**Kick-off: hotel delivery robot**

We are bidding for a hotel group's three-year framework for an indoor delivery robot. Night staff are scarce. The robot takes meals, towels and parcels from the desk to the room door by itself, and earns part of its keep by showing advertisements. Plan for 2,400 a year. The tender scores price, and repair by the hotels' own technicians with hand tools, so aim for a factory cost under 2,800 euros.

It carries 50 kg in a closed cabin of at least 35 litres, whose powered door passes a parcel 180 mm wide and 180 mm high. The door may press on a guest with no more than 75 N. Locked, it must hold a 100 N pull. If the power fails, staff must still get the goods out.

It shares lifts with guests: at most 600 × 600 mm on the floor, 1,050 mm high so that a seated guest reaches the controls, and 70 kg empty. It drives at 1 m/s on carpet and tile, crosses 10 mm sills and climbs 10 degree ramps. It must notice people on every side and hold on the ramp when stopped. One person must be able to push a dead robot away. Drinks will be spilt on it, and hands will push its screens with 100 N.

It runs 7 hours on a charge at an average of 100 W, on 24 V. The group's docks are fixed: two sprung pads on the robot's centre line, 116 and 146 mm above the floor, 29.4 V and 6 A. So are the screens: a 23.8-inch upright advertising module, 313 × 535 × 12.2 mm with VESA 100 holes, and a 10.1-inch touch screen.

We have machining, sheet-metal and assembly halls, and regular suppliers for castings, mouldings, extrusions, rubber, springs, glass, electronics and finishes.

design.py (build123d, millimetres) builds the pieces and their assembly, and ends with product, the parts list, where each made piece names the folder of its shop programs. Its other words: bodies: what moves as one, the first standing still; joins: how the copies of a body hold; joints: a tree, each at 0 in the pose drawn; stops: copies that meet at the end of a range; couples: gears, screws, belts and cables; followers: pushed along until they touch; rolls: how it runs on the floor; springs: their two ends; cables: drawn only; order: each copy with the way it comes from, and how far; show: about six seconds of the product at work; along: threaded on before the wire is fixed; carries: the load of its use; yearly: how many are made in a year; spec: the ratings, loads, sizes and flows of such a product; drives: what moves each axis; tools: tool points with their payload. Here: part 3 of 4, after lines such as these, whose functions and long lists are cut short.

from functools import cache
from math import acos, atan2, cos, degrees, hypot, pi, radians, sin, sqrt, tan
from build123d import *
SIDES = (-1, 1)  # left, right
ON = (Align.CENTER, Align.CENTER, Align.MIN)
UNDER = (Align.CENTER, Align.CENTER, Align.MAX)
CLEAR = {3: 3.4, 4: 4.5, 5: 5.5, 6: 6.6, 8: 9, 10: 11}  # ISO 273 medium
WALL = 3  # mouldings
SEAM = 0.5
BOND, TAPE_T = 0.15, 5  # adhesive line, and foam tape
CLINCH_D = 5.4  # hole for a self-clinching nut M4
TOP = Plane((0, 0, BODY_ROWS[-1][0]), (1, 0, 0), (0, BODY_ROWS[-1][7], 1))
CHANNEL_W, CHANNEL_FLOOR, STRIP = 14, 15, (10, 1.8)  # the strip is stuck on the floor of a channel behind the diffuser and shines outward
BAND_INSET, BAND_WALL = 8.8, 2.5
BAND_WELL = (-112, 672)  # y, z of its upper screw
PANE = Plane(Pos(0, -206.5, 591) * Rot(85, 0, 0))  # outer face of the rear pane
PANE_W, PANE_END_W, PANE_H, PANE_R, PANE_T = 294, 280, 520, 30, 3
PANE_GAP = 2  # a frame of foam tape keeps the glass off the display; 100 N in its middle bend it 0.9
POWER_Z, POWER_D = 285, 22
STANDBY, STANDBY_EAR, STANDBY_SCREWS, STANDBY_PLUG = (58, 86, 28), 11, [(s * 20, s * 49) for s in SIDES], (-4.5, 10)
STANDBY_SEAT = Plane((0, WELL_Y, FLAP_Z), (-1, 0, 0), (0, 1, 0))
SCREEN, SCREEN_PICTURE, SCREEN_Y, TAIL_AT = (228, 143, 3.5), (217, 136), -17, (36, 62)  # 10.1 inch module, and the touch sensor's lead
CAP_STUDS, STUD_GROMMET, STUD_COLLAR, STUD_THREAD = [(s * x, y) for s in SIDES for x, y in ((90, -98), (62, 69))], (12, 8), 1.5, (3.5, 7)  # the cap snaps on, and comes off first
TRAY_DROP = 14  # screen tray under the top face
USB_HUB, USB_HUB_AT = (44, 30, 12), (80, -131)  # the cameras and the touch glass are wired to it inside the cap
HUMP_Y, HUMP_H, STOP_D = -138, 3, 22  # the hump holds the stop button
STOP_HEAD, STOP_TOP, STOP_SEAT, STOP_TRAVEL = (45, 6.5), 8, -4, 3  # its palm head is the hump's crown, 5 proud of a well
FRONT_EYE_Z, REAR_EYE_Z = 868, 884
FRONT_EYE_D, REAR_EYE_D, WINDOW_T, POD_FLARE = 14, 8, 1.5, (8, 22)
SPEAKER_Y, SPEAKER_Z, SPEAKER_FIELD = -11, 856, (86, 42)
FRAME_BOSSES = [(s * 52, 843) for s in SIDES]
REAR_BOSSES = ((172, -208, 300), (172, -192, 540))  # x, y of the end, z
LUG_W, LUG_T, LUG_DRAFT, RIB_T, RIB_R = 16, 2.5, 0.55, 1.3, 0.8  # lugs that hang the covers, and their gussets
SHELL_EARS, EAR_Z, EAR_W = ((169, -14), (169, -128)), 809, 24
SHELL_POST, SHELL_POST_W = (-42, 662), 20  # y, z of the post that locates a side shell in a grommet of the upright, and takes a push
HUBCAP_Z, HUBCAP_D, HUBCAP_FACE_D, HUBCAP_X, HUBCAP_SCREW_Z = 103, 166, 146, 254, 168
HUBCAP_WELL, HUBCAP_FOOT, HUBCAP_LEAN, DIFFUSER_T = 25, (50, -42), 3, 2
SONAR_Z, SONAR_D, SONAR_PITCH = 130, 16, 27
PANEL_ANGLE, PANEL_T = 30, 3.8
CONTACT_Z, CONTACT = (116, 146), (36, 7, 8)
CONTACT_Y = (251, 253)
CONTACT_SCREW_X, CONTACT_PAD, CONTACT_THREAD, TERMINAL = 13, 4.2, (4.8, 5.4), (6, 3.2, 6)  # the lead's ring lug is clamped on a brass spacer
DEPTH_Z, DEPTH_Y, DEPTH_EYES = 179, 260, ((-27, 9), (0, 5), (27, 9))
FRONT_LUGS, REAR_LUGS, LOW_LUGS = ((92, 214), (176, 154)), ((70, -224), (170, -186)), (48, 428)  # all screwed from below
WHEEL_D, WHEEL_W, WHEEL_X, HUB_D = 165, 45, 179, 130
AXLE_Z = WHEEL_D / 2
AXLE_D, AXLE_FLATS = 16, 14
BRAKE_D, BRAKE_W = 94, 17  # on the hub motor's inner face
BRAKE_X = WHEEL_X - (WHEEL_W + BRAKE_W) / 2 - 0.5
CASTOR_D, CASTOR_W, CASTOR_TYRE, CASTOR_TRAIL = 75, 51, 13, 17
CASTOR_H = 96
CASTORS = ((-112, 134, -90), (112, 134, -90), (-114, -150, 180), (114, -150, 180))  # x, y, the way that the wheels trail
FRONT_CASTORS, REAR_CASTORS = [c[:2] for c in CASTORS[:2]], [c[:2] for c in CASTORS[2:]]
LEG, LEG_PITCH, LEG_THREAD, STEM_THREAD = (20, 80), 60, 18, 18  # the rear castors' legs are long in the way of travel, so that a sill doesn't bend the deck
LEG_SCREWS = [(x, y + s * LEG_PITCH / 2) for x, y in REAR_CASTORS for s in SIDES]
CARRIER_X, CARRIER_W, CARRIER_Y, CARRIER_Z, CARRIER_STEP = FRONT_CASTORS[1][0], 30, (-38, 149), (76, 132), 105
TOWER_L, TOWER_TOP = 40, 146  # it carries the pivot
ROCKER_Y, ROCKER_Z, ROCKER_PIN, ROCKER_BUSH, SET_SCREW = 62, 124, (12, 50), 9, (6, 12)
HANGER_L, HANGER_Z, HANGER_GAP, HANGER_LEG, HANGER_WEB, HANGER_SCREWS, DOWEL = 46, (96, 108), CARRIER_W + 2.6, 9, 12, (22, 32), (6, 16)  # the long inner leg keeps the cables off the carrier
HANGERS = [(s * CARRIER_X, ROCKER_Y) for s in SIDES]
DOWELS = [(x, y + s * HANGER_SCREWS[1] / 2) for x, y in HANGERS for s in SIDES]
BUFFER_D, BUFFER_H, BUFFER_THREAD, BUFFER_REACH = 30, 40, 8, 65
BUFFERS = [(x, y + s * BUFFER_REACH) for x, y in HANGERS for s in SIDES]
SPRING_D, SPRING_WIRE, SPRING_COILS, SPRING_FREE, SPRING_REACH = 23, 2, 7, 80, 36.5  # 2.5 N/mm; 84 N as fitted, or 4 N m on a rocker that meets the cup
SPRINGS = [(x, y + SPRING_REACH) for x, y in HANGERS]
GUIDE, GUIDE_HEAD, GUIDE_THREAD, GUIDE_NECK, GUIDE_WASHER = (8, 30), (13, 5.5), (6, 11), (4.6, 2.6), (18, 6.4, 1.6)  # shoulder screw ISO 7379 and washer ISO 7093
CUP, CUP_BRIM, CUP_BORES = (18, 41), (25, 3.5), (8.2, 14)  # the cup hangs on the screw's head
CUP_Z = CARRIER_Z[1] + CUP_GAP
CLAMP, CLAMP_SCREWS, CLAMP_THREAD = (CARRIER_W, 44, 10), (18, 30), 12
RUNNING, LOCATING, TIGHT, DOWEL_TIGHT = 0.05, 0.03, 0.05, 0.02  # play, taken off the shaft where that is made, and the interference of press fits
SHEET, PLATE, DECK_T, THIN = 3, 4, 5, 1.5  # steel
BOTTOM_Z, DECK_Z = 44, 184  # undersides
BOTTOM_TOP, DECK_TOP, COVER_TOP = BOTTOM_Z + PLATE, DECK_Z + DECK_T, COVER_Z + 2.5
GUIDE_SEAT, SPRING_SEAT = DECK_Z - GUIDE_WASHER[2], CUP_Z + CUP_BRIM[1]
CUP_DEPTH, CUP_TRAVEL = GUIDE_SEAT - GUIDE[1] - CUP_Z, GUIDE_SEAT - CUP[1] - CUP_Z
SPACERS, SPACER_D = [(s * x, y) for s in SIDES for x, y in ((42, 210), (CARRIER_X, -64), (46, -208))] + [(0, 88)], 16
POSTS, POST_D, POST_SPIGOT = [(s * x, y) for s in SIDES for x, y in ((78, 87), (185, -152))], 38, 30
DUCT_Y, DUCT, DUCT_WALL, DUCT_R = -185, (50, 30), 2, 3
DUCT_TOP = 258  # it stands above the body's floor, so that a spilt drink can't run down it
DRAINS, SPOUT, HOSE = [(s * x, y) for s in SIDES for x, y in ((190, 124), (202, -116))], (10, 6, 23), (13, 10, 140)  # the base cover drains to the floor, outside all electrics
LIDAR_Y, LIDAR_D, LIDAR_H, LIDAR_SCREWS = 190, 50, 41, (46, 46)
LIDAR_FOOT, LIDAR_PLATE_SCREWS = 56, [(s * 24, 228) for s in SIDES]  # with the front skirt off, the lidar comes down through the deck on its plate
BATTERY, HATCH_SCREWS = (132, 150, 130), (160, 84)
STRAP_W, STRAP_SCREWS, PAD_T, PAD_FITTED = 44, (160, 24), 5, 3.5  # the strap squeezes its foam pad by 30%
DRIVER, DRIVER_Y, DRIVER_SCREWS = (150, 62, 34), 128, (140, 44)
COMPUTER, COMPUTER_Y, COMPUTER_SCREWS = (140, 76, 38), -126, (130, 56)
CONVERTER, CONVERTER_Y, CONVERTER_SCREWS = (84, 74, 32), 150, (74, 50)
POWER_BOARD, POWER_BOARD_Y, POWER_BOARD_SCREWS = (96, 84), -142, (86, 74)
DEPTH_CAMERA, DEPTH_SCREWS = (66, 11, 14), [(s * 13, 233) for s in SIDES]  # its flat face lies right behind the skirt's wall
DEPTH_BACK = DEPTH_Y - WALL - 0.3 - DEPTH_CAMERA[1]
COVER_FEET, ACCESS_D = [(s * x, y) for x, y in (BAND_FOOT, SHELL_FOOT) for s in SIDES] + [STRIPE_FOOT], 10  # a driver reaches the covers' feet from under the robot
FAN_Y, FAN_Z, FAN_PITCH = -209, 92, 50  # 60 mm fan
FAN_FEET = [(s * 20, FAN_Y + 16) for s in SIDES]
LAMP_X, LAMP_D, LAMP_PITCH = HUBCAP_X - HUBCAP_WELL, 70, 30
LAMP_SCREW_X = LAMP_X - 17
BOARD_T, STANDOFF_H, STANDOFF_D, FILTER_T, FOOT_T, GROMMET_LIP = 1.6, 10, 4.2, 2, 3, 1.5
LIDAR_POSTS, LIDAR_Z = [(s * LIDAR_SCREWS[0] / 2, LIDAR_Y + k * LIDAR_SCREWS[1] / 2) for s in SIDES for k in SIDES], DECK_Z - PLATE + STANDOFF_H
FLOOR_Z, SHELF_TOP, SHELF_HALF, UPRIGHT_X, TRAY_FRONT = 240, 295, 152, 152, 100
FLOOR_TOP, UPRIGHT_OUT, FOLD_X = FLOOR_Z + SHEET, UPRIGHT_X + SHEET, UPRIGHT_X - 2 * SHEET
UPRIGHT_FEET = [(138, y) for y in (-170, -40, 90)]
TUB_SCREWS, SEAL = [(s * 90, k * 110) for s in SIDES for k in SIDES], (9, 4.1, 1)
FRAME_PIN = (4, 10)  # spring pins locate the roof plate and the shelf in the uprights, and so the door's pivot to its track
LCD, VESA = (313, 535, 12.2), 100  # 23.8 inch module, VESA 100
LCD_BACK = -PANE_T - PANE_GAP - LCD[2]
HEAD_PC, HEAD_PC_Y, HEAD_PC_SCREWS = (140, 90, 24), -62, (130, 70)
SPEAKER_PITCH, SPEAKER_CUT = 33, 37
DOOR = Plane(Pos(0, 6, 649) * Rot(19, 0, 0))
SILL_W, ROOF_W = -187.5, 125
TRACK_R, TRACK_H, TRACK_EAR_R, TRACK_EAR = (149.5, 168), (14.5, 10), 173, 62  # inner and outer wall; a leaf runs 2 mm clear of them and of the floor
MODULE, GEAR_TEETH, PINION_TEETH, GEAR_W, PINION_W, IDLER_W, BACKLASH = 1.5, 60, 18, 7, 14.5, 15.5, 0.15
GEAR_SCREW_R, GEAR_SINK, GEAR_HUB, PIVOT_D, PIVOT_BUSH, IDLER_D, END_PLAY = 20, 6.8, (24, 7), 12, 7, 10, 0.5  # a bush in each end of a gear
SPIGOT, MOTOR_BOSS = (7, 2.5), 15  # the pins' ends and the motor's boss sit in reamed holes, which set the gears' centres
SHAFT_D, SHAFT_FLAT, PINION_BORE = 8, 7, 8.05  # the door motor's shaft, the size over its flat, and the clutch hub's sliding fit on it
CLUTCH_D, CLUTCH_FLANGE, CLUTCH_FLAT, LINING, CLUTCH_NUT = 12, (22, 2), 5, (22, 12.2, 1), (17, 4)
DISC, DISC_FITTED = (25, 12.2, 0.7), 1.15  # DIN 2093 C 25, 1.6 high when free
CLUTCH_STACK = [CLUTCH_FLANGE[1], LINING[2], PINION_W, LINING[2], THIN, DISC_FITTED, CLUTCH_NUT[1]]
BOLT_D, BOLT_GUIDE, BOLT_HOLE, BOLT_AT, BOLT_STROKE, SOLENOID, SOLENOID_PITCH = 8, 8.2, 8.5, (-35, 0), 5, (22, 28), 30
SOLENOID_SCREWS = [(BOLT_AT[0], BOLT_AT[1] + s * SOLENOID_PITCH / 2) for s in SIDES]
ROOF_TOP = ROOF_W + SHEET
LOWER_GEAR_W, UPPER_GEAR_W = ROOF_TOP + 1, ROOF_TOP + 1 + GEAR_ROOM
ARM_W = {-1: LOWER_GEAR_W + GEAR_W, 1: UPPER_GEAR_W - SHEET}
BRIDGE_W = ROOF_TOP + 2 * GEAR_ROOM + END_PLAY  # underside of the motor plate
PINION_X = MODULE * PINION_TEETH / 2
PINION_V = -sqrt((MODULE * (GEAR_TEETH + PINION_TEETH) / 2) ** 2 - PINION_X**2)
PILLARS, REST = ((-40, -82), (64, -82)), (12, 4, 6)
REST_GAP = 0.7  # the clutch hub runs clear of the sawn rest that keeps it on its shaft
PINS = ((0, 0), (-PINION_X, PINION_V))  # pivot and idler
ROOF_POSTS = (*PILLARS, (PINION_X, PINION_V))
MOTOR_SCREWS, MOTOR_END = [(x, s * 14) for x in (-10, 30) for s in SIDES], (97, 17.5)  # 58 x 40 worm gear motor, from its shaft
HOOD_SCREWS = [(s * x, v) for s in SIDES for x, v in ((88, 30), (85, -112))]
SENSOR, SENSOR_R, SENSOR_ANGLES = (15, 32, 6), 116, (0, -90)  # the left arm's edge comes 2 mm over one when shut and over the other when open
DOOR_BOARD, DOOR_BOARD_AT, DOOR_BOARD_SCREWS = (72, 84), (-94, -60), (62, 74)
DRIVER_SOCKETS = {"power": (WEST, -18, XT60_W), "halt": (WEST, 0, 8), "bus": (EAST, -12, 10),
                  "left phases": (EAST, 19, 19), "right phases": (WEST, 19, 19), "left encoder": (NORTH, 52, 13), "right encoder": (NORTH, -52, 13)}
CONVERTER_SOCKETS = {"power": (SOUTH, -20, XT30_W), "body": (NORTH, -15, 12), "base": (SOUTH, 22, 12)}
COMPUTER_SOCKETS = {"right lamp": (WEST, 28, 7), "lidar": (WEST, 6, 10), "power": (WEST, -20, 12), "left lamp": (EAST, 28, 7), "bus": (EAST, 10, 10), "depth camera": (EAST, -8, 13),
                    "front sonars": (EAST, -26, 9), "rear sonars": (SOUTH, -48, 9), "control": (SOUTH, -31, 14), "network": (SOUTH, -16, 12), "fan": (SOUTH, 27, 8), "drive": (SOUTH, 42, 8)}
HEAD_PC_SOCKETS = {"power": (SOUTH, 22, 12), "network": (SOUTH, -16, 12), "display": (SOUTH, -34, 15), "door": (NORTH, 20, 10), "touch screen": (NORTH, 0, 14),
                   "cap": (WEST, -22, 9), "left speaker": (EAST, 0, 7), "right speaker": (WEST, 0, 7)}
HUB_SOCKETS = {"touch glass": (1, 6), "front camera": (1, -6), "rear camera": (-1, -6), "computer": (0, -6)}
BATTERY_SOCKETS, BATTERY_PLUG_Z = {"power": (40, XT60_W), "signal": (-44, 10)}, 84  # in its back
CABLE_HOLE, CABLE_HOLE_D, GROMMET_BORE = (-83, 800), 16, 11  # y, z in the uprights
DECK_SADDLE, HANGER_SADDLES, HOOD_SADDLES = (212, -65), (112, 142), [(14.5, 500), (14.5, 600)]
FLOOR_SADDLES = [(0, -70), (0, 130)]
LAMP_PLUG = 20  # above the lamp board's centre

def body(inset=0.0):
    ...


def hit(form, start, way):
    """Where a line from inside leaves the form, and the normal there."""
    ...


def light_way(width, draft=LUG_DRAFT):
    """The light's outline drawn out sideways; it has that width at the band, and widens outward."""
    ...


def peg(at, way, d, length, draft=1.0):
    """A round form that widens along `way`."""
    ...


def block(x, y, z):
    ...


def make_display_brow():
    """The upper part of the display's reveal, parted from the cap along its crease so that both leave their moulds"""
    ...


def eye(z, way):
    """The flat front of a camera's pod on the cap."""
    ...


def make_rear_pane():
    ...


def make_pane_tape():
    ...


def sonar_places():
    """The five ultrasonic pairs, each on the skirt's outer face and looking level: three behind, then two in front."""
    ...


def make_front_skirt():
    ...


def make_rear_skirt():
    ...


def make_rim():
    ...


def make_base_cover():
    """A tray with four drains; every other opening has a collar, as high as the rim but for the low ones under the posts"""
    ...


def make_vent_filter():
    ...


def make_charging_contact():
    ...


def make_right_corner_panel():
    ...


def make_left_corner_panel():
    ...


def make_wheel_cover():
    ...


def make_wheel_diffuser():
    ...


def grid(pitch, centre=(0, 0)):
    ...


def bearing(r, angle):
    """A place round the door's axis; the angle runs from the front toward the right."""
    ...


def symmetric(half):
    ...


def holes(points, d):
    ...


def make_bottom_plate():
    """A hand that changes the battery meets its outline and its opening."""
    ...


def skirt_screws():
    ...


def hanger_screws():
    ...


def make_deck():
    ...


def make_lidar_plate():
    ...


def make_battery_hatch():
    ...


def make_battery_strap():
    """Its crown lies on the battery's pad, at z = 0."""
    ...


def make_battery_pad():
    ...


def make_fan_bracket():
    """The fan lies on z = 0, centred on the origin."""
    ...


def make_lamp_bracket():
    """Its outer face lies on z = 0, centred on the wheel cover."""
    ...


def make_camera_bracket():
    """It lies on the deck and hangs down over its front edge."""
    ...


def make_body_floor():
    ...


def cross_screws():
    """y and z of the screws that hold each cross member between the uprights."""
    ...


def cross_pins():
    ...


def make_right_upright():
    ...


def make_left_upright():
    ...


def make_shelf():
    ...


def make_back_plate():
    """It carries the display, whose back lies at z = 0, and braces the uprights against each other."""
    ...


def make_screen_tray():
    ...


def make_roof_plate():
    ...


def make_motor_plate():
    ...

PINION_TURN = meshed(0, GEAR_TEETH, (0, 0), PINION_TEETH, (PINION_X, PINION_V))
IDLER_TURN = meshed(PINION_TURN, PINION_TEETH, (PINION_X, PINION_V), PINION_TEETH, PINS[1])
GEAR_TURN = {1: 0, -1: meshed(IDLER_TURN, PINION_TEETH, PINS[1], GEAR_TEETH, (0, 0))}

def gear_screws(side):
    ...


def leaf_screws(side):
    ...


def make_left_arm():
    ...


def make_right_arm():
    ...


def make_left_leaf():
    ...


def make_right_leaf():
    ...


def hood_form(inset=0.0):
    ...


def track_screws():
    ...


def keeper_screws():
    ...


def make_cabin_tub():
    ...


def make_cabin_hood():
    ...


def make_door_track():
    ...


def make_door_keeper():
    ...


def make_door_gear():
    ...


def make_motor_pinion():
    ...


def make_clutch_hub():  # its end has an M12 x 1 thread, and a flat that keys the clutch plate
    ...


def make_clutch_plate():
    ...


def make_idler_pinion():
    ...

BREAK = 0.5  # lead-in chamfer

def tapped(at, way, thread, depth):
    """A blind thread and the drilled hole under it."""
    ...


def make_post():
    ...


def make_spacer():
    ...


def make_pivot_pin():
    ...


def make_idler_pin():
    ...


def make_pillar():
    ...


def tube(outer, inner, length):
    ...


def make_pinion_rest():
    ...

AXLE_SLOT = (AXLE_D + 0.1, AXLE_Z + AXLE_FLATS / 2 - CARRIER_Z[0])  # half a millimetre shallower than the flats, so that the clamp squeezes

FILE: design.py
def make_wheel_carrier():  # its origin lies on the floor under the axle
    across = (-CARRIER_W / 2, CARRIER_W / 2)
    with BuildPart() as carrier:
        add(block(across, CARRIER_Y, CARRIER_Z))
        with Locations((0, ROCKER_Y, CARRIER_Z[1])):
            Box(CARRIER_W, TOWER_L, TOWER_TOP - CARRIER_Z[1], align=ON)
        add(block(across, (CARRIER_STEP, CARRIER_Y[1]), (CARRIER_Z[0], CASTOR_H)), mode=Mode.SUBTRACT)
        with Locations((0, 0, CARRIER_Z[0])):
            Box(CARRIER_W, *AXLE_SLOT, align=ON, mode=Mode.SUBTRACT)
        with Locations(Pos(0, ROCKER_Y, ROCKER_Z) * Rot(0, 90, 0)):
            Hole((ROCKER_PIN[0] + LOCATING) / 2)  # F7 for the ISO 2338 pin
        chamfer(carrier.edges().filter_by(GeomType.CIRCLE), BREAK)
        add([tapped((x, y, CARRIER_Z[0]), (0, 0, 1), 5, CLAMP_THREAD) for x, y in grid(CLAMP_SCREWS)], mode=Mode.SUBTRACT)
        add(tapped((0, FRONT_CASTORS[1][1], CASTOR_H), (0, 0, 1), 10, STEM_THREAD), mode=Mode.SUBTRACT)
        add(peg((0, ROCKER_Y, ROCKER_Z), (0, 0, 1), SET_SCREW[0], TOWER_TOP - ROCKER_Z, 0), mode=Mode.SUBTRACT)
    return carrier.part


def hanger_section():
    inner, outer, web, (long, short) = HANGER_GAP / 2, HANGER_GAP / 2 + HANGER_LEG, DECK_Z - HANGER_WEB, HANGER_Z
    with BuildSketch() as section:
        Polygon((inner, web), (inner, short), (outer, short), (outer, DECK_Z), (-outer, DECK_Z), (-outer, long), (-inner, long), (-inner, web), align=None)
        fillet(section.vertices(), 2)
    return section.sketch


def make_hanger():  # a slice of extruded channel; its origin lies on the floor under the pivot
    with BuildPart() as hanger:
        extrude(Plane.XZ * hanger_section(), HANGER_L / 2, both=True)
        with Locations(Pos(0, 0, ROCKER_Z) * Rot(0, 90, 0)):
            Hole(ROCKER_PIN[0] / 2 + 1)  # H7 for the bushes
        with Locations((0, 0, DECK_Z)):
            Hole(CLEAR[8] / 2, HANGER_WEB)  # the way to the pin's set screw
            with GridLocations(*HANGER_SCREWS, 2, 2):
                Hole(3, HANGER_WEB)  # M6
            with GridLocations(0, HANGER_SCREWS[1], 1, 2):
                Hole((DOWEL[0] - DOWEL_TIGHT) / 2, HANGER_WEB)
    return hanger.part

def make_spring_cup():
    with BuildPart() as cup:
        for d, length in (CUP, CUP_BRIM):
            Cylinder(d / 2, length, align=ON)
        rims = cup.edges().filter_by(GeomType.CIRCLE).sort_by(Axis.Z)
        chamfer([rims[0], rims[-1]], BREAK)
        for d, depth in zip(CUP_BORES, (CUP[1], CUP_DEPTH)):
            Cylinder(d / 2, depth, align=ON, mode=Mode.SUBTRACT)
    return cup.part


def make_rocker_spring():
    return tube(SPRING_D, SPRING_D - 2 * SPRING_WIRE, DECK_Z - SPRING_SEAT)


def make_castor_leg():
    height = DECK_Z - CASTOR_H
    with BuildPart() as leg:
        Box(*LEG, height, align=ON)
        add(tapped((0, 0, 0), (0, 0, 1), 10, STEM_THREAD), mode=Mode.SUBTRACT)
        add([tapped((0, s * LEG_PITCH / 2, height), (0, 0, -1), 8, LEG_THREAD) for s in SIDES], mode=Mode.SUBTRACT)
    return leg.part


def make_axle_clamp():
    with BuildPart() as clamp:
        Box(*CLAMP, align=ON)
        with GridLocations(*CLAMP_SCREWS, 2, 2):
            Hole(CLEAR[5] / 2)
    return clamp.part


def make_cable_duct():
    with BuildPart() as duct:
        with BuildSketch():
            RectangleRounded(*DUCT, DUCT_R)
            offset(amount=-DUCT_WALL, mode=Mode.SUBTRACT)
        extrude(amount=DUCT_TOP - DECK_TOP)
    return duct.part


def circuit_board(size, screws):
    with BuildPart() as board:
        with BuildSketch():
            Rectangle(*size)
            add(holes(grid(screws), 3.2), mode=Mode.SUBTRACT)
        extrude(amount=BOARD_T)
    return board.part


def make_power_board():
    return circuit_board(POWER_BOARD, POWER_BOARD_SCREWS)


def make_door_board():
    return circuit_board(DOOR_BOARD, DOOR_BOARD_SCREWS)


def make_lamp_board():
    with BuildPart() as board:
        Cylinder(LAMP_D / 2, BOARD_T, align=ON)
        with GridLocations(LAMP_PITCH, 0, 2, 1):
            Hole(1.6)
    return board.part


# ---------------------------------------------------------------- bought units


def make_motor_stator():
    """Hub motor: z points outward from the middle of the tyre."""
    inner = CARRIER_X - CARRIER_W / 2 - WHEEL_X
    with BuildPart() as stator:
        with Locations((0, 0, inner)):
            Cylinder(AXLE_D / 2, 19 - inner, align=ON)
            with GridLocations(0, AXLE_FLATS + 4, 1, 2):
                Box(AXLE_D, 4, CARRIER_W, align=ON, mode=Mode.SUBTRACT)
        Cylinder(52, 22)
        with PolarLocations(45, 27):
            Box(16, 3, 22, mode=Mode.SUBTRACT)
    return stator.part


def make_motor_rotor():
    with BuildPart() as rotor:
        Cylinder(HUB_D / 2, WHEEL_W)
        chamfer(rotor.edges().filter_by(GeomType.CIRCLE), 1.5)
        Cylinder(53, 24, mode=Mode.SUBTRACT)
        Cylinder(17.5, 39, mode=Mode.SUBTRACT)
        Cylinder(AXLE_D / 2 + 0.1, WHEEL_W, align=UNDER, mode=Mode.SUBTRACT)
    return rotor.part


def make_motor_bearing():
    return tube(35, AXLE_D + RUNNING, 8.4)


def make_motor_brake():
    """Its housing stands still on the axle, and the motor's leads leave by its rim."""
    with BuildPart() as brake:
        Cylinder(BRAKE_D / 2, BRAKE_W)
        chamfer(brake.edges().filter_by(GeomType.CIRCLE), 1)
        Hole(AXLE_D / 2)
    return brake.part


def make_tyre():
    with BuildPart() as tyre:
        Cylinder(WHEEL_D / 2, WHEEL_W)
        fillet(tyre.edges().filter_by(GeomType.CIRCLE), 17)
        Hole(HUB_D / 2)
    return tyre.part


def make_castor_stem():
    with BuildPart() as stem:
        Cylinder(5, 15, align=ON)
        with BuildSketch():
            RegularPolygon(8.5, 6, major_radius=False)
        extrude(amount=-5)
        Cylinder(5, 40, align=UNDER)
    return stem.part


CASTOR_AXLE = Pos(CASTOR_TRAIL, 0, CASTOR_D / 2 - CASTOR_H) * Rot(90, 0, 0)


def make_castor_fork():
    web = CASTOR_W - 2 * CASTOR_TYRE - 0.6
    with BuildPart() as fork:
        with Locations(CASTOR_AXLE):
            Cylinder(CASTOR_D / 2 - 10, web)
        with Locations((0, 0, -5.1)):
            Cylinder(web / 2 - 0.5, 50, align=UNDER)
        with Locations(CASTOR_AXLE):
            Cylinder(4.05, web, mode=Mode.SUBTRACT)
        Cylinder(5.05, 40.1, align=UNDER, mode=Mode.SUBTRACT)
    return fork.part


def make_castor_wheels():
    with BuildPart() as wheels:
        with Locations(*[CASTOR_AXLE * Pos(0, 0, s * (CASTOR_W - CASTOR_TYRE) / 2) for s in SIDES]):
            Cylinder(CASTOR_D / 2, CASTOR_TYRE)
        fillet(wheels.edges().filter_by(GeomType.CIRCLE), 3)
        with Locations(CASTOR_AXLE):
            Cylinder(4, CASTOR_W - 6)
    return wheels.part


def flanged_bush(bore, length, rim, play=0.0):
    with BuildPart() as bush:
        Cylinder(rim / 2, 1, align=ON)
        Cylinder((bore + 2 + TIGHT) / 2, length - 1, align=UNDER)
        chamfer(bush.edges().sort_by(Axis.Z)[0], 0.4)
        Hole((bore + play) / 2)
    return bush.part


def make_rocker_bush():
    return flanged_bush(ROCKER_PIN[0], ROCKER_BUSH, 20, RUNNING)  # its bore is E10


def make_pivot_bush():
    return flanged_bush(PIVOT_D, PIVOT_BUSH, 20)


def grommet(hole, bore):
    with BuildPart() as piece:
        Cylinder(hole / 2, SHEET, align=UNDER)
        Cylinder(hole / 2 + 2, GROMMET_LIP, align=ON)
        with Locations((0, 0, -SHEET)):
            Cone(hole / 2 - 0.5, hole / 2 + 1, 2, align=UNDER)
        Hole(bore / 2)
    return piece.part


def make_grommet():
    return grommet(CABLE_HOLE_D, GROMMET_BORE)


def make_stud_grommet():
    return grommet(*STUD_GROMMET)


def make_ball_stud():
    """Its collar lies under z = 0, and its ball catches behind the grommet."""
    neck = STUD_COLLAR + GROMMET_LIP + SHEET + 4.6
    with BuildPart() as piece:
        Cylinder(STUD_THREAD[0] / 2, STUD_THREAD[1], align=ON)
        with BuildSketch():
            RegularPolygon(6, 6, major_radius=False)
        extrude(amount=-STUD_COLLAR)
        Cylinder(STUD_GROMMET[1] / 2 - RUNNING, neck, align=UNDER)
        with Locations((0, 0, -neck)):
            Sphere(STUD_GROMMET[1] / 2 + 0.75)
    return piece.part


def make_cable_saddle():
    with BuildPart() as saddle:
        Box(27, 16, 18.5, align=ON)
        with Locations((0, 0, 2)):
            Box(24, 16, 15, align=ON, mode=Mode.SUBTRACT)
            Box(1.5, 16, 17, align=ON, mode=Mode.SUBTRACT)
    return saddle.part


def make_clinch_nut():
    with BuildPart() as piece:
        Cylinder(3.95, 2, align=ON)
        Cylinder(CLINCH_D / 2, 0.9, align=UNDER)
        Hole(2)
    return piece.part


def make_buffer():
    with BuildPart() as buffer:
        Cylinder(BUFFER_D / 2, BUFFER_H, align=ON)
        Cylinder(4, BUFFER_THREAD, align=ON, mode=Mode.SUBTRACT)
    return buffer.part


def make_shoulder_screw():
    """Its shoulder ends on z = 0, and its thread points down."""
    with BuildPart() as piece:
        Cylinder(GUIDE_THREAD[0] / 2, GUIDE_THREAD[1], align=UNDER)
        add(Pos(0, 0, -GUIDE_NECK[1]) * tube(GUIDE[0], *GUIDE_NECK), mode=Mode.SUBTRACT)
        Cylinder(GUIDE[0] / 2, GUIDE[1], align=ON)
        with Locations((0, 0, GUIDE[1])):
            Cylinder(GUIDE_HEAD[0] / 2, GUIDE_HEAD[1], align=ON)
        rims = piece.edges().filter_by(GeomType.CIRCLE).sort_by(Axis.Z)
        chamfer([rims[0], rims[-1]], BREAK)
        with BuildSketch(Plane.XY.offset(GUIDE[1] + GUIDE_HEAD[1])):
            RegularPolygon(2, 6, major_radius=False)
        extrude(amount=-3.3, mode=Mode.SUBTRACT)
    return piece.part


def dowel(d, length):
    with BuildPart() as pin:
        Cylinder(d / 2, length, align=ON)
        chamfer(pin.edges().filter_by(GeomType.CIRCLE), d / 10)
    return pin.part


def make_spring_pin():
    d, length = FRAME_PIN
    with BuildPart() as pin:
        Cylinder(d / 2, length)
        chamfer(pin.edges().filter_by(GeomType.CIRCLE), d / 10)
        Hole(0.3 * d)
        with Locations((0, d / 2)):
            Box(d / 8, d, length, mode=Mode.SUBTRACT)
    return pin.part


def make_set_screw():
    d, length = SET_SCREW
    with BuildPart() as piece:
        Cylinder(d / 2, length, align=UNDER)
        chamfer(piece.edges().sort_by(Axis.Z)[0], d / 10)
        with BuildSketch():
            RegularPolygon(d / 4, 6, major_radius=False)
        extrude(amount=-0.6 * d, mode=Mode.SUBTRACT)
    return piece.part


def socket(seat, width):
    """The keyed hollow that takes a plug."""
    with BuildPart() as hollow:
        with BuildSketch(seat) as outline:
            Rectangle(9, width)
            chamfer(outline.vertices().group_by(Axis.X)[-1], 2)
        extrude(amount=5)
    return hollow.part


def socket_seat(size, wall, along):
    """The floor of a socket in a unit's wall, looking out."""
    x, y = wall
    return Plane((x * (size[0] / 2 - 16) or along, y * (size[1] / 2 - 5) or along, 12), (0, 0, 1), (x, y, 0))


def boxed_unit(size, screws, sockets):
    """A finned case on a foot with four holes, and keyed sockets in its walls."""
    with BuildPart() as unit:
        Box(size[0], size[1], FOOT_T, align=ON)
        with GridLocations(*screws, 2, 2):
            Hole(CLEAR[3] / 2)
        Box(size[0] - 22, size[1], size[2], align=ON)
        with Locations((0, 0, size[2])), GridLocations(8, 0, (size[0] - 26) // 8, 1):
            Box(4, size[1], 8, mode=Mode.SUBTRACT)
        add([socket(socket_seat(size, wall, along), width) for wall, along, width in sockets.values()], mode=Mode.SUBTRACT)
    return unit.part


def make_motor_driver():
    return boxed_unit(DRIVER, DRIVER_SCREWS, DRIVER_SOCKETS)


def make_navigation_computer():
    return boxed_unit(COMPUTER, COMPUTER_SCREWS, COMPUTER_SOCKETS)


def make_converter():
    return boxed_unit(CONVERTER, CONVERTER_SCREWS, CONVERTER_SOCKETS)


def make_interface_computer():
    with BuildPart() as unit:
        add(boxed_unit(HEAD_PC, HEAD_PC_SCREWS, HEAD_PC_SOCKETS))
        add([peg((x, -HEAD_PC[1] / 2, 12), (0, -1, 0), 8, 50, 0) for x in (-52, 38, 52)])  # aerials
    return unit.part


def battery_seat(name):
    return Plane((BATTERY_SOCKETS[name][0], 5 - BATTERY[1] / 2, BATTERY_PLUG_Z), (1, 0, 0), (0, -1, 0))


def make_battery():
    with BuildPart() as pack:
        Box(*BATTERY, align=ON)
        fillet(pack.edges(), 4)
        add([socket(battery_seat(name), width) for name, (_, width) in BATTERY_SOCKETS.items()], mode=Mode.SUBTRACT)
    return pack.part


def standby_socket():
    return Plane((-STANDBY_PLUG[0], 5 - STANDBY[1] / 2, 7), (0, 0, 1), (0, -1, 0))


def make_standby_pack():
    """It hangs on two ears; the key that releases the brakes lies in its face."""
    with BuildPart() as pack:
        with Locations((0, 0, SEAM)):
            Box(*STANDBY[:2], STANDBY[2] - SEAM, align=ON)
        fillet(pack.edges(), 2)
        with BuildSketch(Plane.XY.offset(STANDBY_EAR)):
            with Locations(*[(x, 0.88 * y) for x, y in STANDBY_SCREWS]):
                RectangleRounded(12, 22, 3)
            add(holes(STANDBY_SCREWS, 4), mode=Mode.SUBTRACT)
        extrude(amount=FOOT_T)
        add([socket(standby_socket(), STANDBY_PLUG[1]), Pos(0, 0, STANDBY[2] - 1) * tube(18, 17, 1)], mode=Mode.SUBTRACT)
    return pack.part


def make_lidar():
    with BuildPart() as lidar:
        with BuildSketch():
            RectangleRounded(LIDAR_FOOT, LIDAR_FOOT, 5)
            add(holes(grid(LIDAR_SCREWS), CLEAR[3]), mode=Mode.SUBTRACT)
        extrude(amount=3)
        Cylinder(LIDAR_D / 2, 22, align=ON)
        Cylinder(LIDAR_D / 2 - 1.5, LIDAR_H, align=ON)
        fillet(lidar.edges().sort_by(Axis.Z)[-1], 3)
        add(socket(Plane.XY, 10), mode=Mode.SUBTRACT)
    return lidar.part


def make_depth_camera():
    """Its back lies on z = 0."""
    wide, deep, high = DEPTH_CAMERA
    with BuildPart() as camera:
        with BuildSketch():
            RectangleRounded(wide, high, 3)
        extrude(amount=deep)
        with Locations(*[(x, 0, deep) for x, _ in DEPTH_EYES]):
            Cylinder(2.2, 0.5, align=UNDER, mode=Mode.SUBTRACT)
        with Locations(*[(x, 0) for x, _ in DEPTH_SCREWS]):
            Cylinder(1.5, 6, align=ON, mode=Mode.SUBTRACT)
    return camera.part


def make_sonar():
    with BuildPart() as sonar:
        with GridLocations(SONAR_PITCH, 0, 2, 1):
            Cylinder((SONAR_D - BOND) / 2, 12, align=UNDER)
        chamfer(sonar.edges().group_by(Axis.Z)[-1], 0.8)
        with Locations((0, 0, -12)):
            Box(46, 18, 7, align=UNDER)
    return sonar.part


def make_fan():
    with BuildPart() as fan:
        with BuildSketch():
            RectangleRounded(60, 60, 4)
            add(holes([(0, 0)], 57) + holes(grid((FAN_PITCH, FAN_PITCH)), 4.3), mode=Mode.SUBTRACT)
        extrude(amount=15)
        Cylinder(14.5, 14, align=ON)
        with PolarLocations(21, 3):
            Box(17, 3, 2.4, align=ON)
        with Locations((0, 0, 8.5)), PolarLocations(20, 7):
            Box(14, 13, 1, rotation=(40, 0, 0))
    return fan.part


def make_rear_display():
    with BuildPart() as display:
        with Locations((0, -4)):
            Box(*LCD, align=ON)
        with GridLocations(VESA, VESA, 2, 2):
            Cylinder(2, 7, align=ON, mode=Mode.SUBTRACT)
    return display.part


def make_touch_screen():
    """The flat display under the top pane, which carries the touch sensor."""
    with BuildPart() as screen:
        Box(*SCREEN, align=ON)
    return screen.part


def make_speaker():
    with BuildPart() as speaker:
        with BuildSketch():
            RectangleRounded(40, 40, 3)
            add(holes(grid((SPEAKER_PITCH,) * 2), 3.2), mode=Mode.SUBTRACT)
        extrude(amount=2)
        Cone(13, 18, 8, align=UNDER)
        Cylinder(15, 18, align=UNDER)
        with Locations((0, 0, 2)):
            Cone(6, 17, 6, align=UNDER, mode=Mode.SUBTRACT)
    return speaker.part


def camera(d):
    with BuildPart() as module:
        Cylinder((d - 3 - BOND) / 2, 20, align=UNDER)
        with Locations((0, 0, -17)):
            Box(16, d - 2, 5, align=UNDER)
    return module.part


def make_front_camera():
    return camera(FRONT_EYE_D)


def make_rear_camera():
    return camera(REAR_EYE_D)


def make_push_button():
    """Flush, short-bodied, for a 22 mm hole."""
    with BuildPart() as button:
        Cylinder(12.5, 1.6, align=ON)
        chamfer(button.edges().sort_by(Axis.Z)[-1], 0.8)
        Cylinder(POWER_D / 2, 18, align=UNDER)
        add(Pos(0, 0, 0.8) * tube(18, 17, 1), mode=Mode.SUBTRACT)
    return button.part


def make_stop_button():
    """A domed palm head on a short body for a 22 mm hole, with a keyed socket in its end."""
    (d, high), top = STOP_HEAD, STOP_TOP - STOP_SEAT
    with BuildPart() as button:
        with BuildSketch(Plane.XZ):
            with BuildLine():
                dome = TangentArc((0, top), (d / 2, top - 1.5), tangent=(1, 0))
                Polyline(dome @ 1, (d / 2, top - high), (8, top - high), (8, 0), (0, 0), dome @ 0)
            make_face()
            fillet(vertices().group_by(Axis.X)[-1], 1)
        revolve(axis=Axis.Z)
        Cylinder(14, top - high - STOP_TRAVEL, align=ON)
        Cylinder(STOP_D / 2, 20, align=UNDER)
        add(socket(Plane.XY.offset(-20), 12), mode=Mode.SUBTRACT)
    return button.part


def hub_seat(name):
    """The sockets lie in the hub's ends, and the one for its own lead in its face."""
    way, along = HUB_SOCKETS[name]
    return Plane((way * (USB_HUB[0] / 2 - 5), along, -USB_HUB[2] / 2), (0, 0, 1), (way, 0, 0)) if way else Plane((0, along, 5 - USB_HUB[2]), (0, 1, 0), (0, 0, -1))


def make_usb_hub():
    with BuildPart() as hub:
        Box(*USB_HUB, align=UNDER)
        fillet(hub.edges().filter_by(Axis.Z), 2)
        add([socket(hub_seat(name), 9) for name in HUB_SOCKETS], mode=Mode.SUBTRACT)
    return hub.part


def nut(d, flats, height):
    with BuildPart() as piece:
        with BuildSketch():
            RegularPolygon(flats / 2, 6, major_radius=False)
            Circle(d / 2, mode=Mode.SUBTRACT)
        extrude(amount=height)
    return piece.part


@cache
def make_right_light_strip():
    with BuildPart() as strip:
        add(body(CHANNEL_FLOOR - BOND - STRIP[1]) & light_way(STRIP[0], 0))
        add(body(CHANNEL_FLOOR - BOND), mode=Mode.SUBTRACT)
    return strip.part


def make_door_gearbox():
    """Its face lies on z = 0 and its shaft points down."""
    with BuildPart() as gearbox:
        with BuildSketch(), Locations((11, 0)):
            RectangleRounded(58, 40, 4)
        extrude(amount=35.5)
        Cylinder((MOTOR_BOSS - RUNNING) / 2, 1, align=UNDER)
        add(peg((MOTOR_END[0], 0, MOTOR_END[1]), (-1, 0, 0), 31, 58, 0))
        Cylinder(SHAFT_D / 2 + 0.05, 60, mode=Mode.SUBTRACT)
        with Locations(*MOTOR_SCREWS):
            Cylinder(2, 8, align=ON, mode=Mode.SUBTRACT)
    return gearbox.part


def make_door_motor_shaft():
    with BuildPart() as shaft:
        with Locations((0, 0, -15)):
            Cylinder(SHAFT_D / 2, 44.9, align=ON)
            with Locations((SHAFT_FLAT - SHAFT_D / 2 + 1, 0)):
                Box(2, SHAFT_D, 12, align=ON, mode=Mode.SUBTRACT)
    return shaft.part


def make_disc_spring():
    outer, inner, t = DISC
    with BuildPart() as spring:
        with BuildSketch(Plane.XZ):
            Polygon((outer / 2, 0), (outer / 2, t), (inner / 2, DISC_FITTED), (inner / 2, DISC_FITTED - t), align=None)
        revolve(axis=Axis.Z)
    return spring.part


def make_bolt_solenoid():
    """Its flange lies on z = 0; the plunger's collar runs in a chamber that ends its stroke."""
    with BuildPart() as solenoid:
        with BuildSketch():
            SlotCenterToCenter(SOLENOID_PITCH, 10, rotation=90)
            add(holes([(0, s * SOLENOID_PITCH / 2) for s in SIDES], CLEAR[3]), mode=Mode.SUBTRACT)
        extrude(amount=FOOT_T)
        Cylinder(SOLENOID[0] / 2, SOLENOID[1], align=ON)
        Cylinder(BOLT_D / 2 + RUNNING, SOLENOID[1] - 1, align=ON, mode=Mode.SUBTRACT)
        with Locations((0, 0, SOLENOID[1] / 2)):
            Cylinder(BOLT_D / 2 + 2.5, BOLT_STROKE + 2, align=UNDER, mode=Mode.SUBTRACT)
    return solenoid.part


def make_bolt_plunger():
    """Drawn back, 1 mm over the gear."""
    tip = UPPER_GEAR_W + GEAR_W + 1 - BRIDGE_W - SHEET
    with BuildPart() as plunger:
        add(Pos(0, 0, tip) * dowel(BOLT_D, SOLENOID[1] - 2 - tip))
        with Locations((0, 0, SOLENOID[1] / 2)):
            Cylinder(BOLT_D / 2 + 2, 2, align=UNDER)
    return plunger.part


def make_door_sensor():
    """Its face looks up, 16 mm from its screw; it is set by swinging it about that screw."""
    with BuildPart() as sensor:
        with Locations((0, -8)):
            Box(*SENSOR, align=ON)
        with Locations((0, 0, SENSOR[2])):
            CounterBoreHole(1.6, 3, SENSOR[2] - FOOT_T)
    return sensor.part


HEADS = {3: (5.7, 1.65, 2), 3.5: (6.6, 2.6, 2), 4: (7.6, 2.2, 2.5), 5: (9.5, 2.75, 3), 6: (10.5, 3.3, 4), 8: (14, 4.4, 5)}  # ISO 7380: across, high, key


def screw(d, length):
    across, high, key = HEADS[d]
    with BuildPart() as piece:
        with BuildSketch(Plane.XZ):
            with BuildLine():
                dome = RadiusArc((across / 2, 0.15 * high), (0.65 * key, high), -0.6 * across)
                Polyline(dome @ 1, (0, high), (0, -length), (0.38 * d, -length), (d / 2, 0.12 * d - length), (d / 2, 0), (across / 2, 0), dome @ 0)
            make_face()
        revolve(axis=Axis.Z)
        with BuildSketch(Plane.XY.offset(high)):
            RegularPolygon(key / 2, 6, major_radius=False)
        extrude(amount=-0.6 * high, mode=Mode.SUBTRACT)
    return piece.part


def countersunk_screw(d, length):
    """ISO 10642"""
    with BuildPart() as piece:
        Cylinder(d / 2, length, align=UNDER)
        chamfer(piece.edges().sort_by(Axis.Z)[0], 0.12 * d)
        Cone(d / 2, 1.12 * d, 0.62 * d, align=UNDER)
        with BuildSketch():
            RegularPolygon(HEADS[d][2] / 2, 6, major_radius=False)
        extrude(amount=-0.4 * d, mode=Mode.SUBTRACT)
    return piece.part


# ---------------------------------------------------------------- where things sit

FLIP = Rot(180, 0, 0)


def on(plane, points, height, way=1):
    """Places on a plane at that height; way is -1 for what points down from it."""
    return [plane.location * Pos(x, y, height) * (FLIP if way < 0 else Location()) for x, y in points]


def outward(x, points):
    """Places (y, z) on the left and then the right side, looking outward."""
    return [Plane((s * x, y, z), (0, s, 0), (s, 0, 0)).location for s in SIDES for y, z in points]


LEVEL = Plane.XY
FAN_SEAT = Plane((0, FAN_Y, FAN_Z), (-1, 0, 0), (0, 1, 0))
CLAMP_Z = AXLE_Z - AXLE_FLATS / 2 - CLAMP[2]
LAMP_POSTS = [(s * LAMP_PITCH / 2, HUBCAP_Z) for s in SIDES]
LAMP_BOARD_X = LAMP_X - SHEET + STANDOFF_H
POWER_POSTS, DOOR_POSTS = grid(POWER_BOARD_SCREWS, (0, POWER_BOARD_Y)), grid(DOOR_BOARD_SCREWS, DOOR_BOARD_AT)
HUNG = Rot(0, 180, 0)
CONVERTER_AT, DRIVER_AT, COMPUTER_AT = Pos(0, CONVERTER_Y, BOTTOM_TOP), Pos(0, DRIVER_Y, DECK_Z) * HUNG, Pos(0, COMPUTER_Y, DECK_Z) * HUNG
HEAD_PC_AT = TOP.location * Pos(0, HEAD_PC_Y, -TRAY_DROP - SHEET) * HUNG
HUB_AT = TOP.location * Pos(*USB_HUB_AT, -WALL - BOND)
DEPTH_SEAT = Plane((0, DEPTH_BACK, DEPTH_Z), (1, 0, 0), (0, 1, 0))
TERMINALS = [Pos(0, y, z) * Rot(90, 0, 0) for y, z in zip(CONTACT_Y, CONTACT_Z)]
FIXINGS = {
    "posts above": ("Screw M8x16", on(LEVEL, POSTS, FLOOR_TOP)),
    "posts below": ("Screw M8x16", on(LEVEL, POSTS, DECK_Z, -1)),
    "legs": ("Screw M8x20", on(LEVEL, LEG_SCREWS, DECK_TOP)),
    "buffers": ("Screw M8x12", on(LEVEL, BUFFERS, DECK_TOP)),
    "spacers": ("Screw M6x16", on(LEVEL, SPACERS, BOTTOM_Z, -1)),
    "hangers": ("Screw M6x16", on(LEVEL, hanger_screws(), DECK_TOP)),
    "deck": ("Screw M6x16", on(LEVEL, SPACERS, DECK_TOP)),
    "left clamp": ("Screw M5x20", on(LEVEL, grid(CLAMP_SCREWS, (-CARRIER_X, 0)), CLAMP_Z, -1)),
    "right clamp": ("Screw M5x20", on(LEVEL, grid(CLAMP_SCREWS, (CARRIER_X, 0)), CLAMP_Z, -1)),
    "fan": ("Screw M3x20", on(FAN_SEAT, grid((FAN_PITCH, FAN_PITCH)), -15, -1)),
    "strap": ("Screw M4x6", on(LEVEL, grid(STRAP_SCREWS), BOTTOM_Z + THIN)),
    "hatch": ("Screw M4x8", on(LEVEL, grid(HATCH_SCREWS), BOTTOM_Z - PLATE, -1)),
    "fan bracket": ("Screw M4x8", on(LEVEL, FAN_FEET, BOTTOM_TOP + SHEET)),
    "lamp brackets": ("Screw M3x8", on(LEVEL, grid((2 * LAMP_SCREW_X, LAMP_PITCH)), DECK_TOP)),
    "skirts": ("Screw M4x8", on(LEVEL, skirt_screws(), DECK_Z - LUG_T, -1) + on(LEVEL, grid(LOW_LUGS), BOTTOM_Z - LUG_T, -1)),
    "uprights": ("Screw M4x8", on(LEVEL, symmetric(UPRIGHT_FEET), FLOOR_TOP + SHEET)),
    **{member: ("Screw M4x8", outward(UPRIGHT_OUT, spots)) for member, spots in cross_screws().items()},
    **{f"{member} pins": ("Spring pin", outward(UPRIGHT_X, spots)) for member, spots in cross_pins().items()},
    "tub": ("Screw M4x10", on(LEVEL, TUB_SCREWS, SHELF_TOP + WALL + SEAL[2])),
    "hood": ("Screw M4x8", on(DOOR, HOOD_SCREWS, ROOF_W - WALL, -1)),
    "pillars below": ("Screw M4x8", on(DOOR, ROOF_POSTS, ROOF_W, -1)),
    "pillars above": ("Screw M4x8", on(DOOR, PILLARS, BRIDGE_W + SHEET)),
    "pins below": ("Screw M5x10", on(DOOR, PINS, ROOF_W, -1)),
    "pins above": ("Screw M5x10", on(DOOR, PINS, BRIDGE_W + SHEET)),
    "left leaf": ("Screw M4x8", on(DOOR, leaf_screws(-1), ARM_W[-1] - WALL, -1)),
    "right leaf": ("Screw M4x8", on(DOOR, leaf_screws(1), ARM_W[1] - WALL, -1)),
    "display": ("Screw M4x8", on(PANE, grid((VESA, VESA)), LCD_BACK - THIN, -1)),
    "band wells": ("Screw M4x8", outward(UPRIGHT_OUT + BAND_WALL, [BAND_WELL])),
    "cover feet": ("Screw M4x8", on(LEVEL, COVER_FEET, FLOOR_Z - LUG_T, -1)),
    "shell ears": ("Screw M4x8", on(LEVEL, symmetric(SHELL_EARS), EAR_Z + LUG_T)),
    "rear shell": ("Tapping screw", [Pos(s * x, y + SHEET, z) * Rot(-90, 0, 0) for s in SIDES for x, y, z in REAR_BOSSES]),
    "door frame": ("Tapping screw", [Pos(x, TRAY_FRONT - SHEET, z) * Rot(90, 0, 0) for x, z in FRAME_BOSSES]),
    "standby pack": ("Tapping screw", on(STANDBY_SEAT, STANDBY_SCREWS, STANDBY_EAR + FOOT_T)),
    "converter": ("Screw M3x6", on(LEVEL, grid(CONVERTER_SCREWS, (0, CONVERTER_Y)), BOTTOM_TOP + FOOT_T)),
    "driver": ("Screw M3x6", on(LEVEL, grid(DRIVER_SCREWS, (0, DRIVER_Y)), DECK_Z - FOOT_T, -1)),
    "computer": ("Screw M3x6", on(LEVEL, grid(COMPUTER_SCREWS, (0, COMPUTER_Y)), DECK_Z - FOOT_T, -1)),
    "lidar": ("Screw M3x6", on(LEVEL, LIDAR_POSTS, LIDAR_Z + FOOT_T)),
    "lidar plate": ("Screw M4x8", on(LEVEL, LIDAR_PLATE_SCREWS, DECK_Z - PLATE, -1)),
    "head computer": ("Screw M3x6", on(TOP, grid(HEAD_PC_SCREWS, (0, HEAD_PC_Y)), -TRAY_DROP - SHEET - FOOT_T, -1)),
    "power board": ("Screw M3x6", on(LEVEL, POWER_POSTS, BOTTOM_Z + STANDOFF_H + BOARD_T)),
    "door board": ("Screw M3x6", on(DOOR, DOOR_POSTS, ROOF_W + STANDOFF_H + BOARD_T)),
    "lamp boards": ("Screw M3x6", outward(LAMP_BOARD_X + BOARD_T, LAMP_POSTS)),
    "wheel covers": ("Screw M3x6", outward(LAMP_X + 2.5, [(0, HUBCAP_SCREW_Z)])),
    "speakers": ("Screw M3x6", outward(UPRIGHT_OUT + 2, grid((SPEAKER_PITCH,) * 2, (SPEAKER_Y, SPEAKER_Z)))),
    "camera bracket": ("Screw M3x6", on(LEVEL, DEPTH_SCREWS, DECK_TOP + THIN)),
    "depth camera": ("Screw M3x6", on(DEPTH_SEAT, [(x, 0) for x, _ in DEPTH_SCREWS], -THIN, -1)),
    "door motor": ("Screw M4x8", on(DOOR, [(PINION_X + x, PINION_V + v) for x, v in MOTOR_SCREWS], BRIDGE_W, -1)),
    "solenoid": ("Screw M3x6", on(DOOR, SOLENOID_SCREWS, BRIDGE_W + SHEET + FOOT_T)),
    "terminals": ("Screw M3x10", [place * Pos(0, 0, TERMINAL[2]) for place in TERMINALS]),
    "contacts": ("Screw M3x8", [Pos(s * CONTACT_SCREW_X, y - CONTACT_PAD, z) * Rot(90, 0, 0) for y, z in zip(CONTACT_Y, CONTACT_Z) for s in SIDES]),
    "left gear": ("Countersunk screw", on(DOOR, gear_screws(-1), LOWER_GEAR_W + 0.04, -1)),
    "right gear": ("Screw M3x10", on(DOOR, gear_screws(1), UPPER_GEAR_W + GEAR_W)),
    "sensors": ("Screw M3x6", on(DOOR, [bearing(SENSOR_R, a) for a in SENSOR_ANGLES], ROOF_TOP + FOOT_T)),
    "track": ("Screw M3x10", on(DOOR, track_screws(), SILL_W + WALL)),
    "keepers": ("Screw M3x16", on(DOOR, keeper_screws(), SILL_W - WALL, -1)),
    "power standoffs": ("Standoff", on(LEVEL, POWER_POSTS, BOTTOM_Z)),
    "door standoffs": ("Standoff", on(DOOR, DOOR_POSTS, ROOF_W)),
    "lamp standoffs": ("Standoff", outward(LAMP_X - SHEET, LAMP_POSTS)),
    "lidar standoffs": ("Standoff", on(LEVEL, LIDAR_POSTS, DECK_Z - PLATE)),
}


# M4 screws that end in sheet run into clinch nuts: what lies between head and nut, and the sheets that take them in turn
UPRIGHTS = ("Left upright-1", "Right upright-1")
CLINCHED = {
    "uprights": (2 * SHEET, ["Body floor-1"]), "cover feet": (LUG_T + SHEET, ["Body floor-1"]), "shelf": (2 * SHEET, ["Shelf-1"]), "tub": (SEAL[2] + WALL + SHEET, ["Shelf-1"]),
    "roof": (2 * SHEET, ["Roof plate-1"]), "hood": (WALL + SHEET, ["Roof plate-1"]), "tray": (2 * SHEET, ["Screen tray-1"]), "back": (SHEET + THIN, ["Back plate-1"]),
    "band wells": (BAND_WALL + SHEET, UPRIGHTS), "shell ears": (LUG_T + SHEET, 2 * UPRIGHTS[1:] + 2 * UPRIGHTS[:1]),
    "left leaf": (WALL + SHEET, ["Left arm-1"]), "right leaf": (WALL + SHEET, ["Right arm-1"]),
}
CLINCH_NUTS = [(sheets[k % len(sheets)], place * Pos(0, 0, -grip) * FLIP) for label, (grip, sheets) in CLINCHED.items() for k, place in enumerate(FIXINGS[label][1])]
HANGER_IN = CARRIER_X - HANGER_GAP / 2 - HANGER_LEG
SADDLE_HOSTS = 2 * ["Deck-1"] + 2 * ["Hanger-1"] + 2 * ["Hanger-2"] + 4 * ["Cabin hood-1"] + 2 * ["Body floor-1"]

def saddle_places():
    """Under the deck, between the hangers and the battery, and on the cabin's back."""
    on_hood = [hit(hood_form(), (x, -100, z), (0, -1, 0)) for x, z in symmetric(HOOD_SADDLES)]
    on_hangers = [Plane((s * HANGER_IN, ROCKER_Y, z), (0, 0, 1), (-s, 0, 0)).location for s in SIDES for z in HANGER_SADDLES]
    return on(LEVEL, symmetric([DECK_SADDLE]), DECK_Z, -1) + on_hangers + [Plane(point, (1, 0, 0), normal).location for point, normal in on_hood] + on(LEVEL, FLOOR_SADDLES, FLOOR_TOP)


def fitted(kind, piece):
    return [place * piece for name, places in FIXINGS.values() if name == kind for place in places]


def fixing(*labels):
    """The names of the copies that make these fixings."""
    names, count = {}, {}
    for label, (kind, places) in FIXINGS.items():
        names[label] = [f"{kind}-{count.get(kind, 0) + k + 1}" for k in range(len(places))]
        count[kind] = count.get(kind, 0) + len(places)
    return [name for label in labels for name in names[label]]


def sonar_seats():
    return [place.offset(PANEL_T - 0.6 if k > 2 else -0.6) for k, place in enumerate(sonar_places())]


def each(places, piece):
    return [place * piece for place in places]


if __name__ == "__main__":
    wheels = outward(WHEEL_X, [(0, AXLE_Z)])
    hubcap = [(0, HUBCAP_Z)]
    castors = [Pos(x, y, CASTOR_H) * Rot(0, 0, turn) for x, y, turn in CASTORS]
    door = DOOR.location
    motor, bolt = on(DOOR, [(PINION_X, PINION_V), BOLT_AT], BRIDGE_W + SHEET)
    clutch = [door * Pos(PINION_X, PINION_V, ROOF_TOP + REST[2] + REST_GAP + sum(CLUTCH_STACK[:k])) * Rot(0, 0, PINION_TURN) for k in range(len(CLUTCH_STACK))]
    stop_seat = TOP.location * Pos(0, HUMP_Y, STOP_SEAT)
    front_eye, rear_eye = eye(FRONT_EYE_Z, 1), eye(REAR_EYE_Z, -1)
    assembly = Compound(children=[
        Pos(0, 0, BOTTOM_Z) * make_bottom_plate(),  # Bottom plate-1
        Pos(0, 0, DECK_Z) * make_deck(),  # Deck-1
        *each(on(LEVEL, SPACERS, BOTTOM_TOP), make_spacer()),  # Spacer
        *each([Pos(x, y) * Rot(0, 0, 180 * (x < 0)) for x, y in HANGERS], make_hanger()),  # Hanger
        *each(on(LEVEL, DOWELS, DECK_TOP, -1), dowel(*DOWEL)),  # Dowel
        *each(on(LEVEL, BUFFERS, DECK_Z, -1), make_buffer()),  # Buffer
        *each(on(LEVEL, SPRINGS, DECK_Z, -1), tube(*GUIDE_WASHER)),  # Large washer
        *each(on(LEVEL, SPRINGS, GUIDE_SEAT, -1), make_shoulder_screw()),  # Shoulder screw
        *each(on(LEVEL, SPRINGS, SPRING_SEAT), make_rocker_spring()),  # Rocker spring
        *each(on(LEVEL, SPRINGS, CUP_Z), make_spring_cup()),  # Spring cup
        *each([Pos(x - ROCKER_PIN[1] / 2, y, ROCKER_Z) * Rot(0, 90, 0) for x, y in HANGERS], dowel(*ROCKER_PIN)),  # Rocker pin
        *each([Pos(x, y, ROCKER_Z + ROCKER_PIN[0] / 2 + SET_SCREW[1]) for x, y in HANGERS], make_set_screw()),  # Set screw
        *each([Pos(x + s * HANGER_GAP / 2, y, ROCKER_Z) * Rot(0, -s * 90, 0) for x, y in HANGERS for s in SIDES], make_rocker_bush()),  # Rocker bush
        *each([Pos(s * CARRIER_X, 0, 0) for s in SIDES], make_wheel_carrier()),  # Wheel carrier
        *each([Pos(s * CARRIER_X, 0, CLAMP_Z) for s in SIDES], make_axle_clamp()),  # Axle clamp
        *each(wheels, make_motor_stator()),  # Motor stator
        *each(wheels, make_motor_rotor()),  # Motor rotor
        *each(outward(BRAKE_X, [(0, AXLE_Z)]), make_motor_brake()),  # Motor brake
        *each([wheel * Pos(0, 0, z) for wheel in wheels for z in (-19.5, 11.1)], make_motor_bearing()),  # Motor bearing
        *each(wheels, make_tyre()),  # Tyre
        *each(on(LEVEL, REAR_CASTORS, CASTOR_H), make_castor_leg()),  # Castor leg
        *each(castors, make_castor_stem()),  # Castor stem
        *each(castors, make_castor_fork()),  # Castor fork
        *each(castors, make_castor_wheels()),  # Castor wheels
        Pos(0, 0, BOTTOM_Z - PLATE) * make_battery_hatch(),  # Battery hatch-1
        Pos(0, 0, BOTTOM_Z) * make_battery(),  # Battery-1
        Pos(0, 0, BOTTOM_Z + BATTERY[2]) * make_battery_pad(),  # Battery pad-1
        Pos(0, 0, BOTTOM_Z + BATTERY[2] + PAD_FITTED) * make_battery_strap(),  # Battery strap-1
        Pos(0, POWER_BOARD_Y, BOTTOM_Z + STANDOFF_H) * make_power_board(),  # Power board-1
        CONVERTER_AT * make_converter(),  # Converter-1
        DRIVER_AT * make_motor_driver(),  # Motor driver-1
        COMPUTER_AT * make_navigation_computer(),  # Navigation computer-1
        FAN_SEAT.location * make_fan_bracket(),  # Fan bracket-1
        FAN_SEAT.offset(-15).location * make_fan(),  # Fan-1
        Pos(0, 0, DECK_Z - PLATE) * make_lidar_plate(),  # Lidar plate-1
        Pos(0, LIDAR_Y, LIDAR_Z) * make_lidar(),  # Lidar-1
        Location() * make_camera_bracket(),  # Camera bracket-1
        DEPTH_SEAT.location * make_depth_camera(),  # Depth camera-1
        Location() * make_front_skirt(),  # Front skirt-1
        Location() * make_rear_skirt(),  # Rear skirt-1
        Location() * make_vent_filter(),  # Vent filter-1
        Location() * make_left_corner_panel(),  # Left corner panel-1
        Location() * make_right_corner_panel(),  # Right corner panel-1
        *each([seat.location for seat in sonar_seats()], make_sonar()),  # Sonar
        *each([Pos(0, y, z) * Rot(-90, 0, 0) for y, z in zip(CONTACT_Y, CONTACT_Z)], make_charging_contact()),  # Charging contact
        *each(TERMINALS, tube(*TERMINAL)),  # Terminal spacer
        *each(outward(LAMP_X, hubcap), make_lamp_bracket()),  # Lamp bracket
        *each(outward(LAMP_BOARD_X, hubcap), make_lamp_board()),  # Lamp board
        *each(outward(HUBCAP_X - 2.5 - DIFFUSER_T, hubcap), make_wheel_diffuser()),  # Wheel diffuser
        *each(outward(HUBCAP_X, hubcap), make_wheel_cover()),  # Wheel cover
        Location() * make_rim(),  # Rim-1
        Location() * make_base_cover(),  # Base cover-1
        *each(on(LEVEL, DRAINS, DECK_Z + 2, -1), tube(*HOSE)),  # Drain hose
        *each(on(LEVEL, POSTS, DECK_TOP), make_post()),  # Post
        Pos(0, DUCT_Y, DECK_TOP) * make_cable_duct(),  # Cable duct-1
        Pos(0, 0, FLOOR_Z) * make_body_floor(),  # Body floor-1
        Location() * make_left_upright(),  # Left upright-1
        Location() * make_right_upright(),  # Right upright-1
        *each(outward(UPRIGHT_OUT, [CABLE_HOLE]) + outward(LAMP_X, [(0, HUBCAP_Z + LAMP_PLUG)]) + outward(UPRIGHT_OUT, [SHELL_POST]), make_grommet()),  # Grommet
        Location() * make_shelf(),  # Shelf-1
        Location() * make_cabin_tub(),  # Cabin tub-1
        *each(on(LEVEL, TUB_SCREWS, SHELF_TOP + WALL), tube(*SEAL)),  # Sealing washer
        Location() * make_cabin_hood(),  # Cabin hood-1
        door * Pos(0, 0, SILL_W) * make_door_track(),  # Door track-1
        *each([door * Pos(0, 0, SILL_W + TRACK_H[1]) * Rot(0, 0, -s * TRACK_EAR) for s in SIDES], make_door_keeper()),  # Door keeper
        Location() * make_roof_plate(),  # Roof plate-1
        door * Pos(0, 0, ROOF_TOP - SPIGOT[1]) * make_pivot_pin(),  # Pivot pin-1
        door * Pos(*PINS[1], ROOF_TOP - SPIGOT[1]) * make_idler_pin(),  # Idler pin-1
        *each(on(DOOR, PILLARS, ROOF_TOP), make_pillar()),  # Pillar
        *each([door * Pos(0, 0, w) * Rot(0, 0, GEAR_TURN[s]) for s, w in zip(SIDES, (LOWER_GEAR_W, UPPER_GEAR_W))], make_door_gear()),  # Door gear
        *each([door * Pos(0, 0, w) * end for w in (LOWER_GEAR_W, UPPER_GEAR_W) for end in (FLIP, Pos(0, 0, GEAR_W + GEAR_HUB[1]))], make_pivot_bush()),  # Pivot bush
        door * Pos(PINION_X, PINION_V, ROOF_TOP) * make_pinion_rest(),  # Pinion rest-1
        door * Pos(0, 0, ARM_W[-1]) * make_left_arm(),  # Left arm-1
        door * Pos(0, 0, ARM_W[1]) * make_right_arm(),  # Right arm-1
        door * make_left_leaf(),  # Left leaf-1
        door * make_right_leaf(),  # Right leaf-1
        door * Pos(*PINS[1], ROOF_TOP + 0.1) * Rot(0, 0, IDLER_TURN) * make_idler_pinion(),  # Idler pinion-1
        clutch[0] * make_clutch_hub(),  # Clutch hub-1
        *each([clutch[1], clutch[3]], tube(*LINING)),  # Friction washer
        clutch[2] * make_motor_pinion(),  # Motor pinion-1
        clutch[4] * make_clutch_plate(),  # Clutch plate-1
        clutch[5] * make_disc_spring(),  # Disc spring-1
        clutch[6] * nut(CLUTCH_D, *CLUTCH_NUT),  # Clutch nut-1
        bolt * make_bolt_solenoid(),  # Bolt solenoid-1
        bolt * make_bolt_plunger(),  # Bolt plunger-1
        door * Pos(0, 0, BRIDGE_W) * make_motor_plate(),  # Motor plate-1
        motor * make_door_gearbox(),  # Door gearbox-1
        motor * Rot(0, 0, PINION_TURN) * make_door_motor_shaft(),  # Door motor shaft-1
        *each([door * Rot(0, 0, -a) * Pos(0, SENSOR_R, ROOF_TOP) for a in SENSOR_ANGLES], make_door_sensor()),  # Door sensor
        door * Pos(*DOOR_BOARD_AT, ROOF_W + STANDOFF_H) * make_door_board(),  # Door board-1
        PANE.offset(LCD_BACK).location * make_back_plate(),  # Back plate-1
        PANE.offset(LCD_BACK).location * make_rear_display(),  # Rear display-1
        PANE.offset(-PANE_T - PANE_GAP).location * make_pane_tape(),  # Pane tape-1
        PANE.offset(-PANE_T).location * make_rear_pane(),  # Rear pane-1
        Location() * make_display_brow(),  # Display brow-1
        Location() * make_screen_tray(),  # Screen tray-1
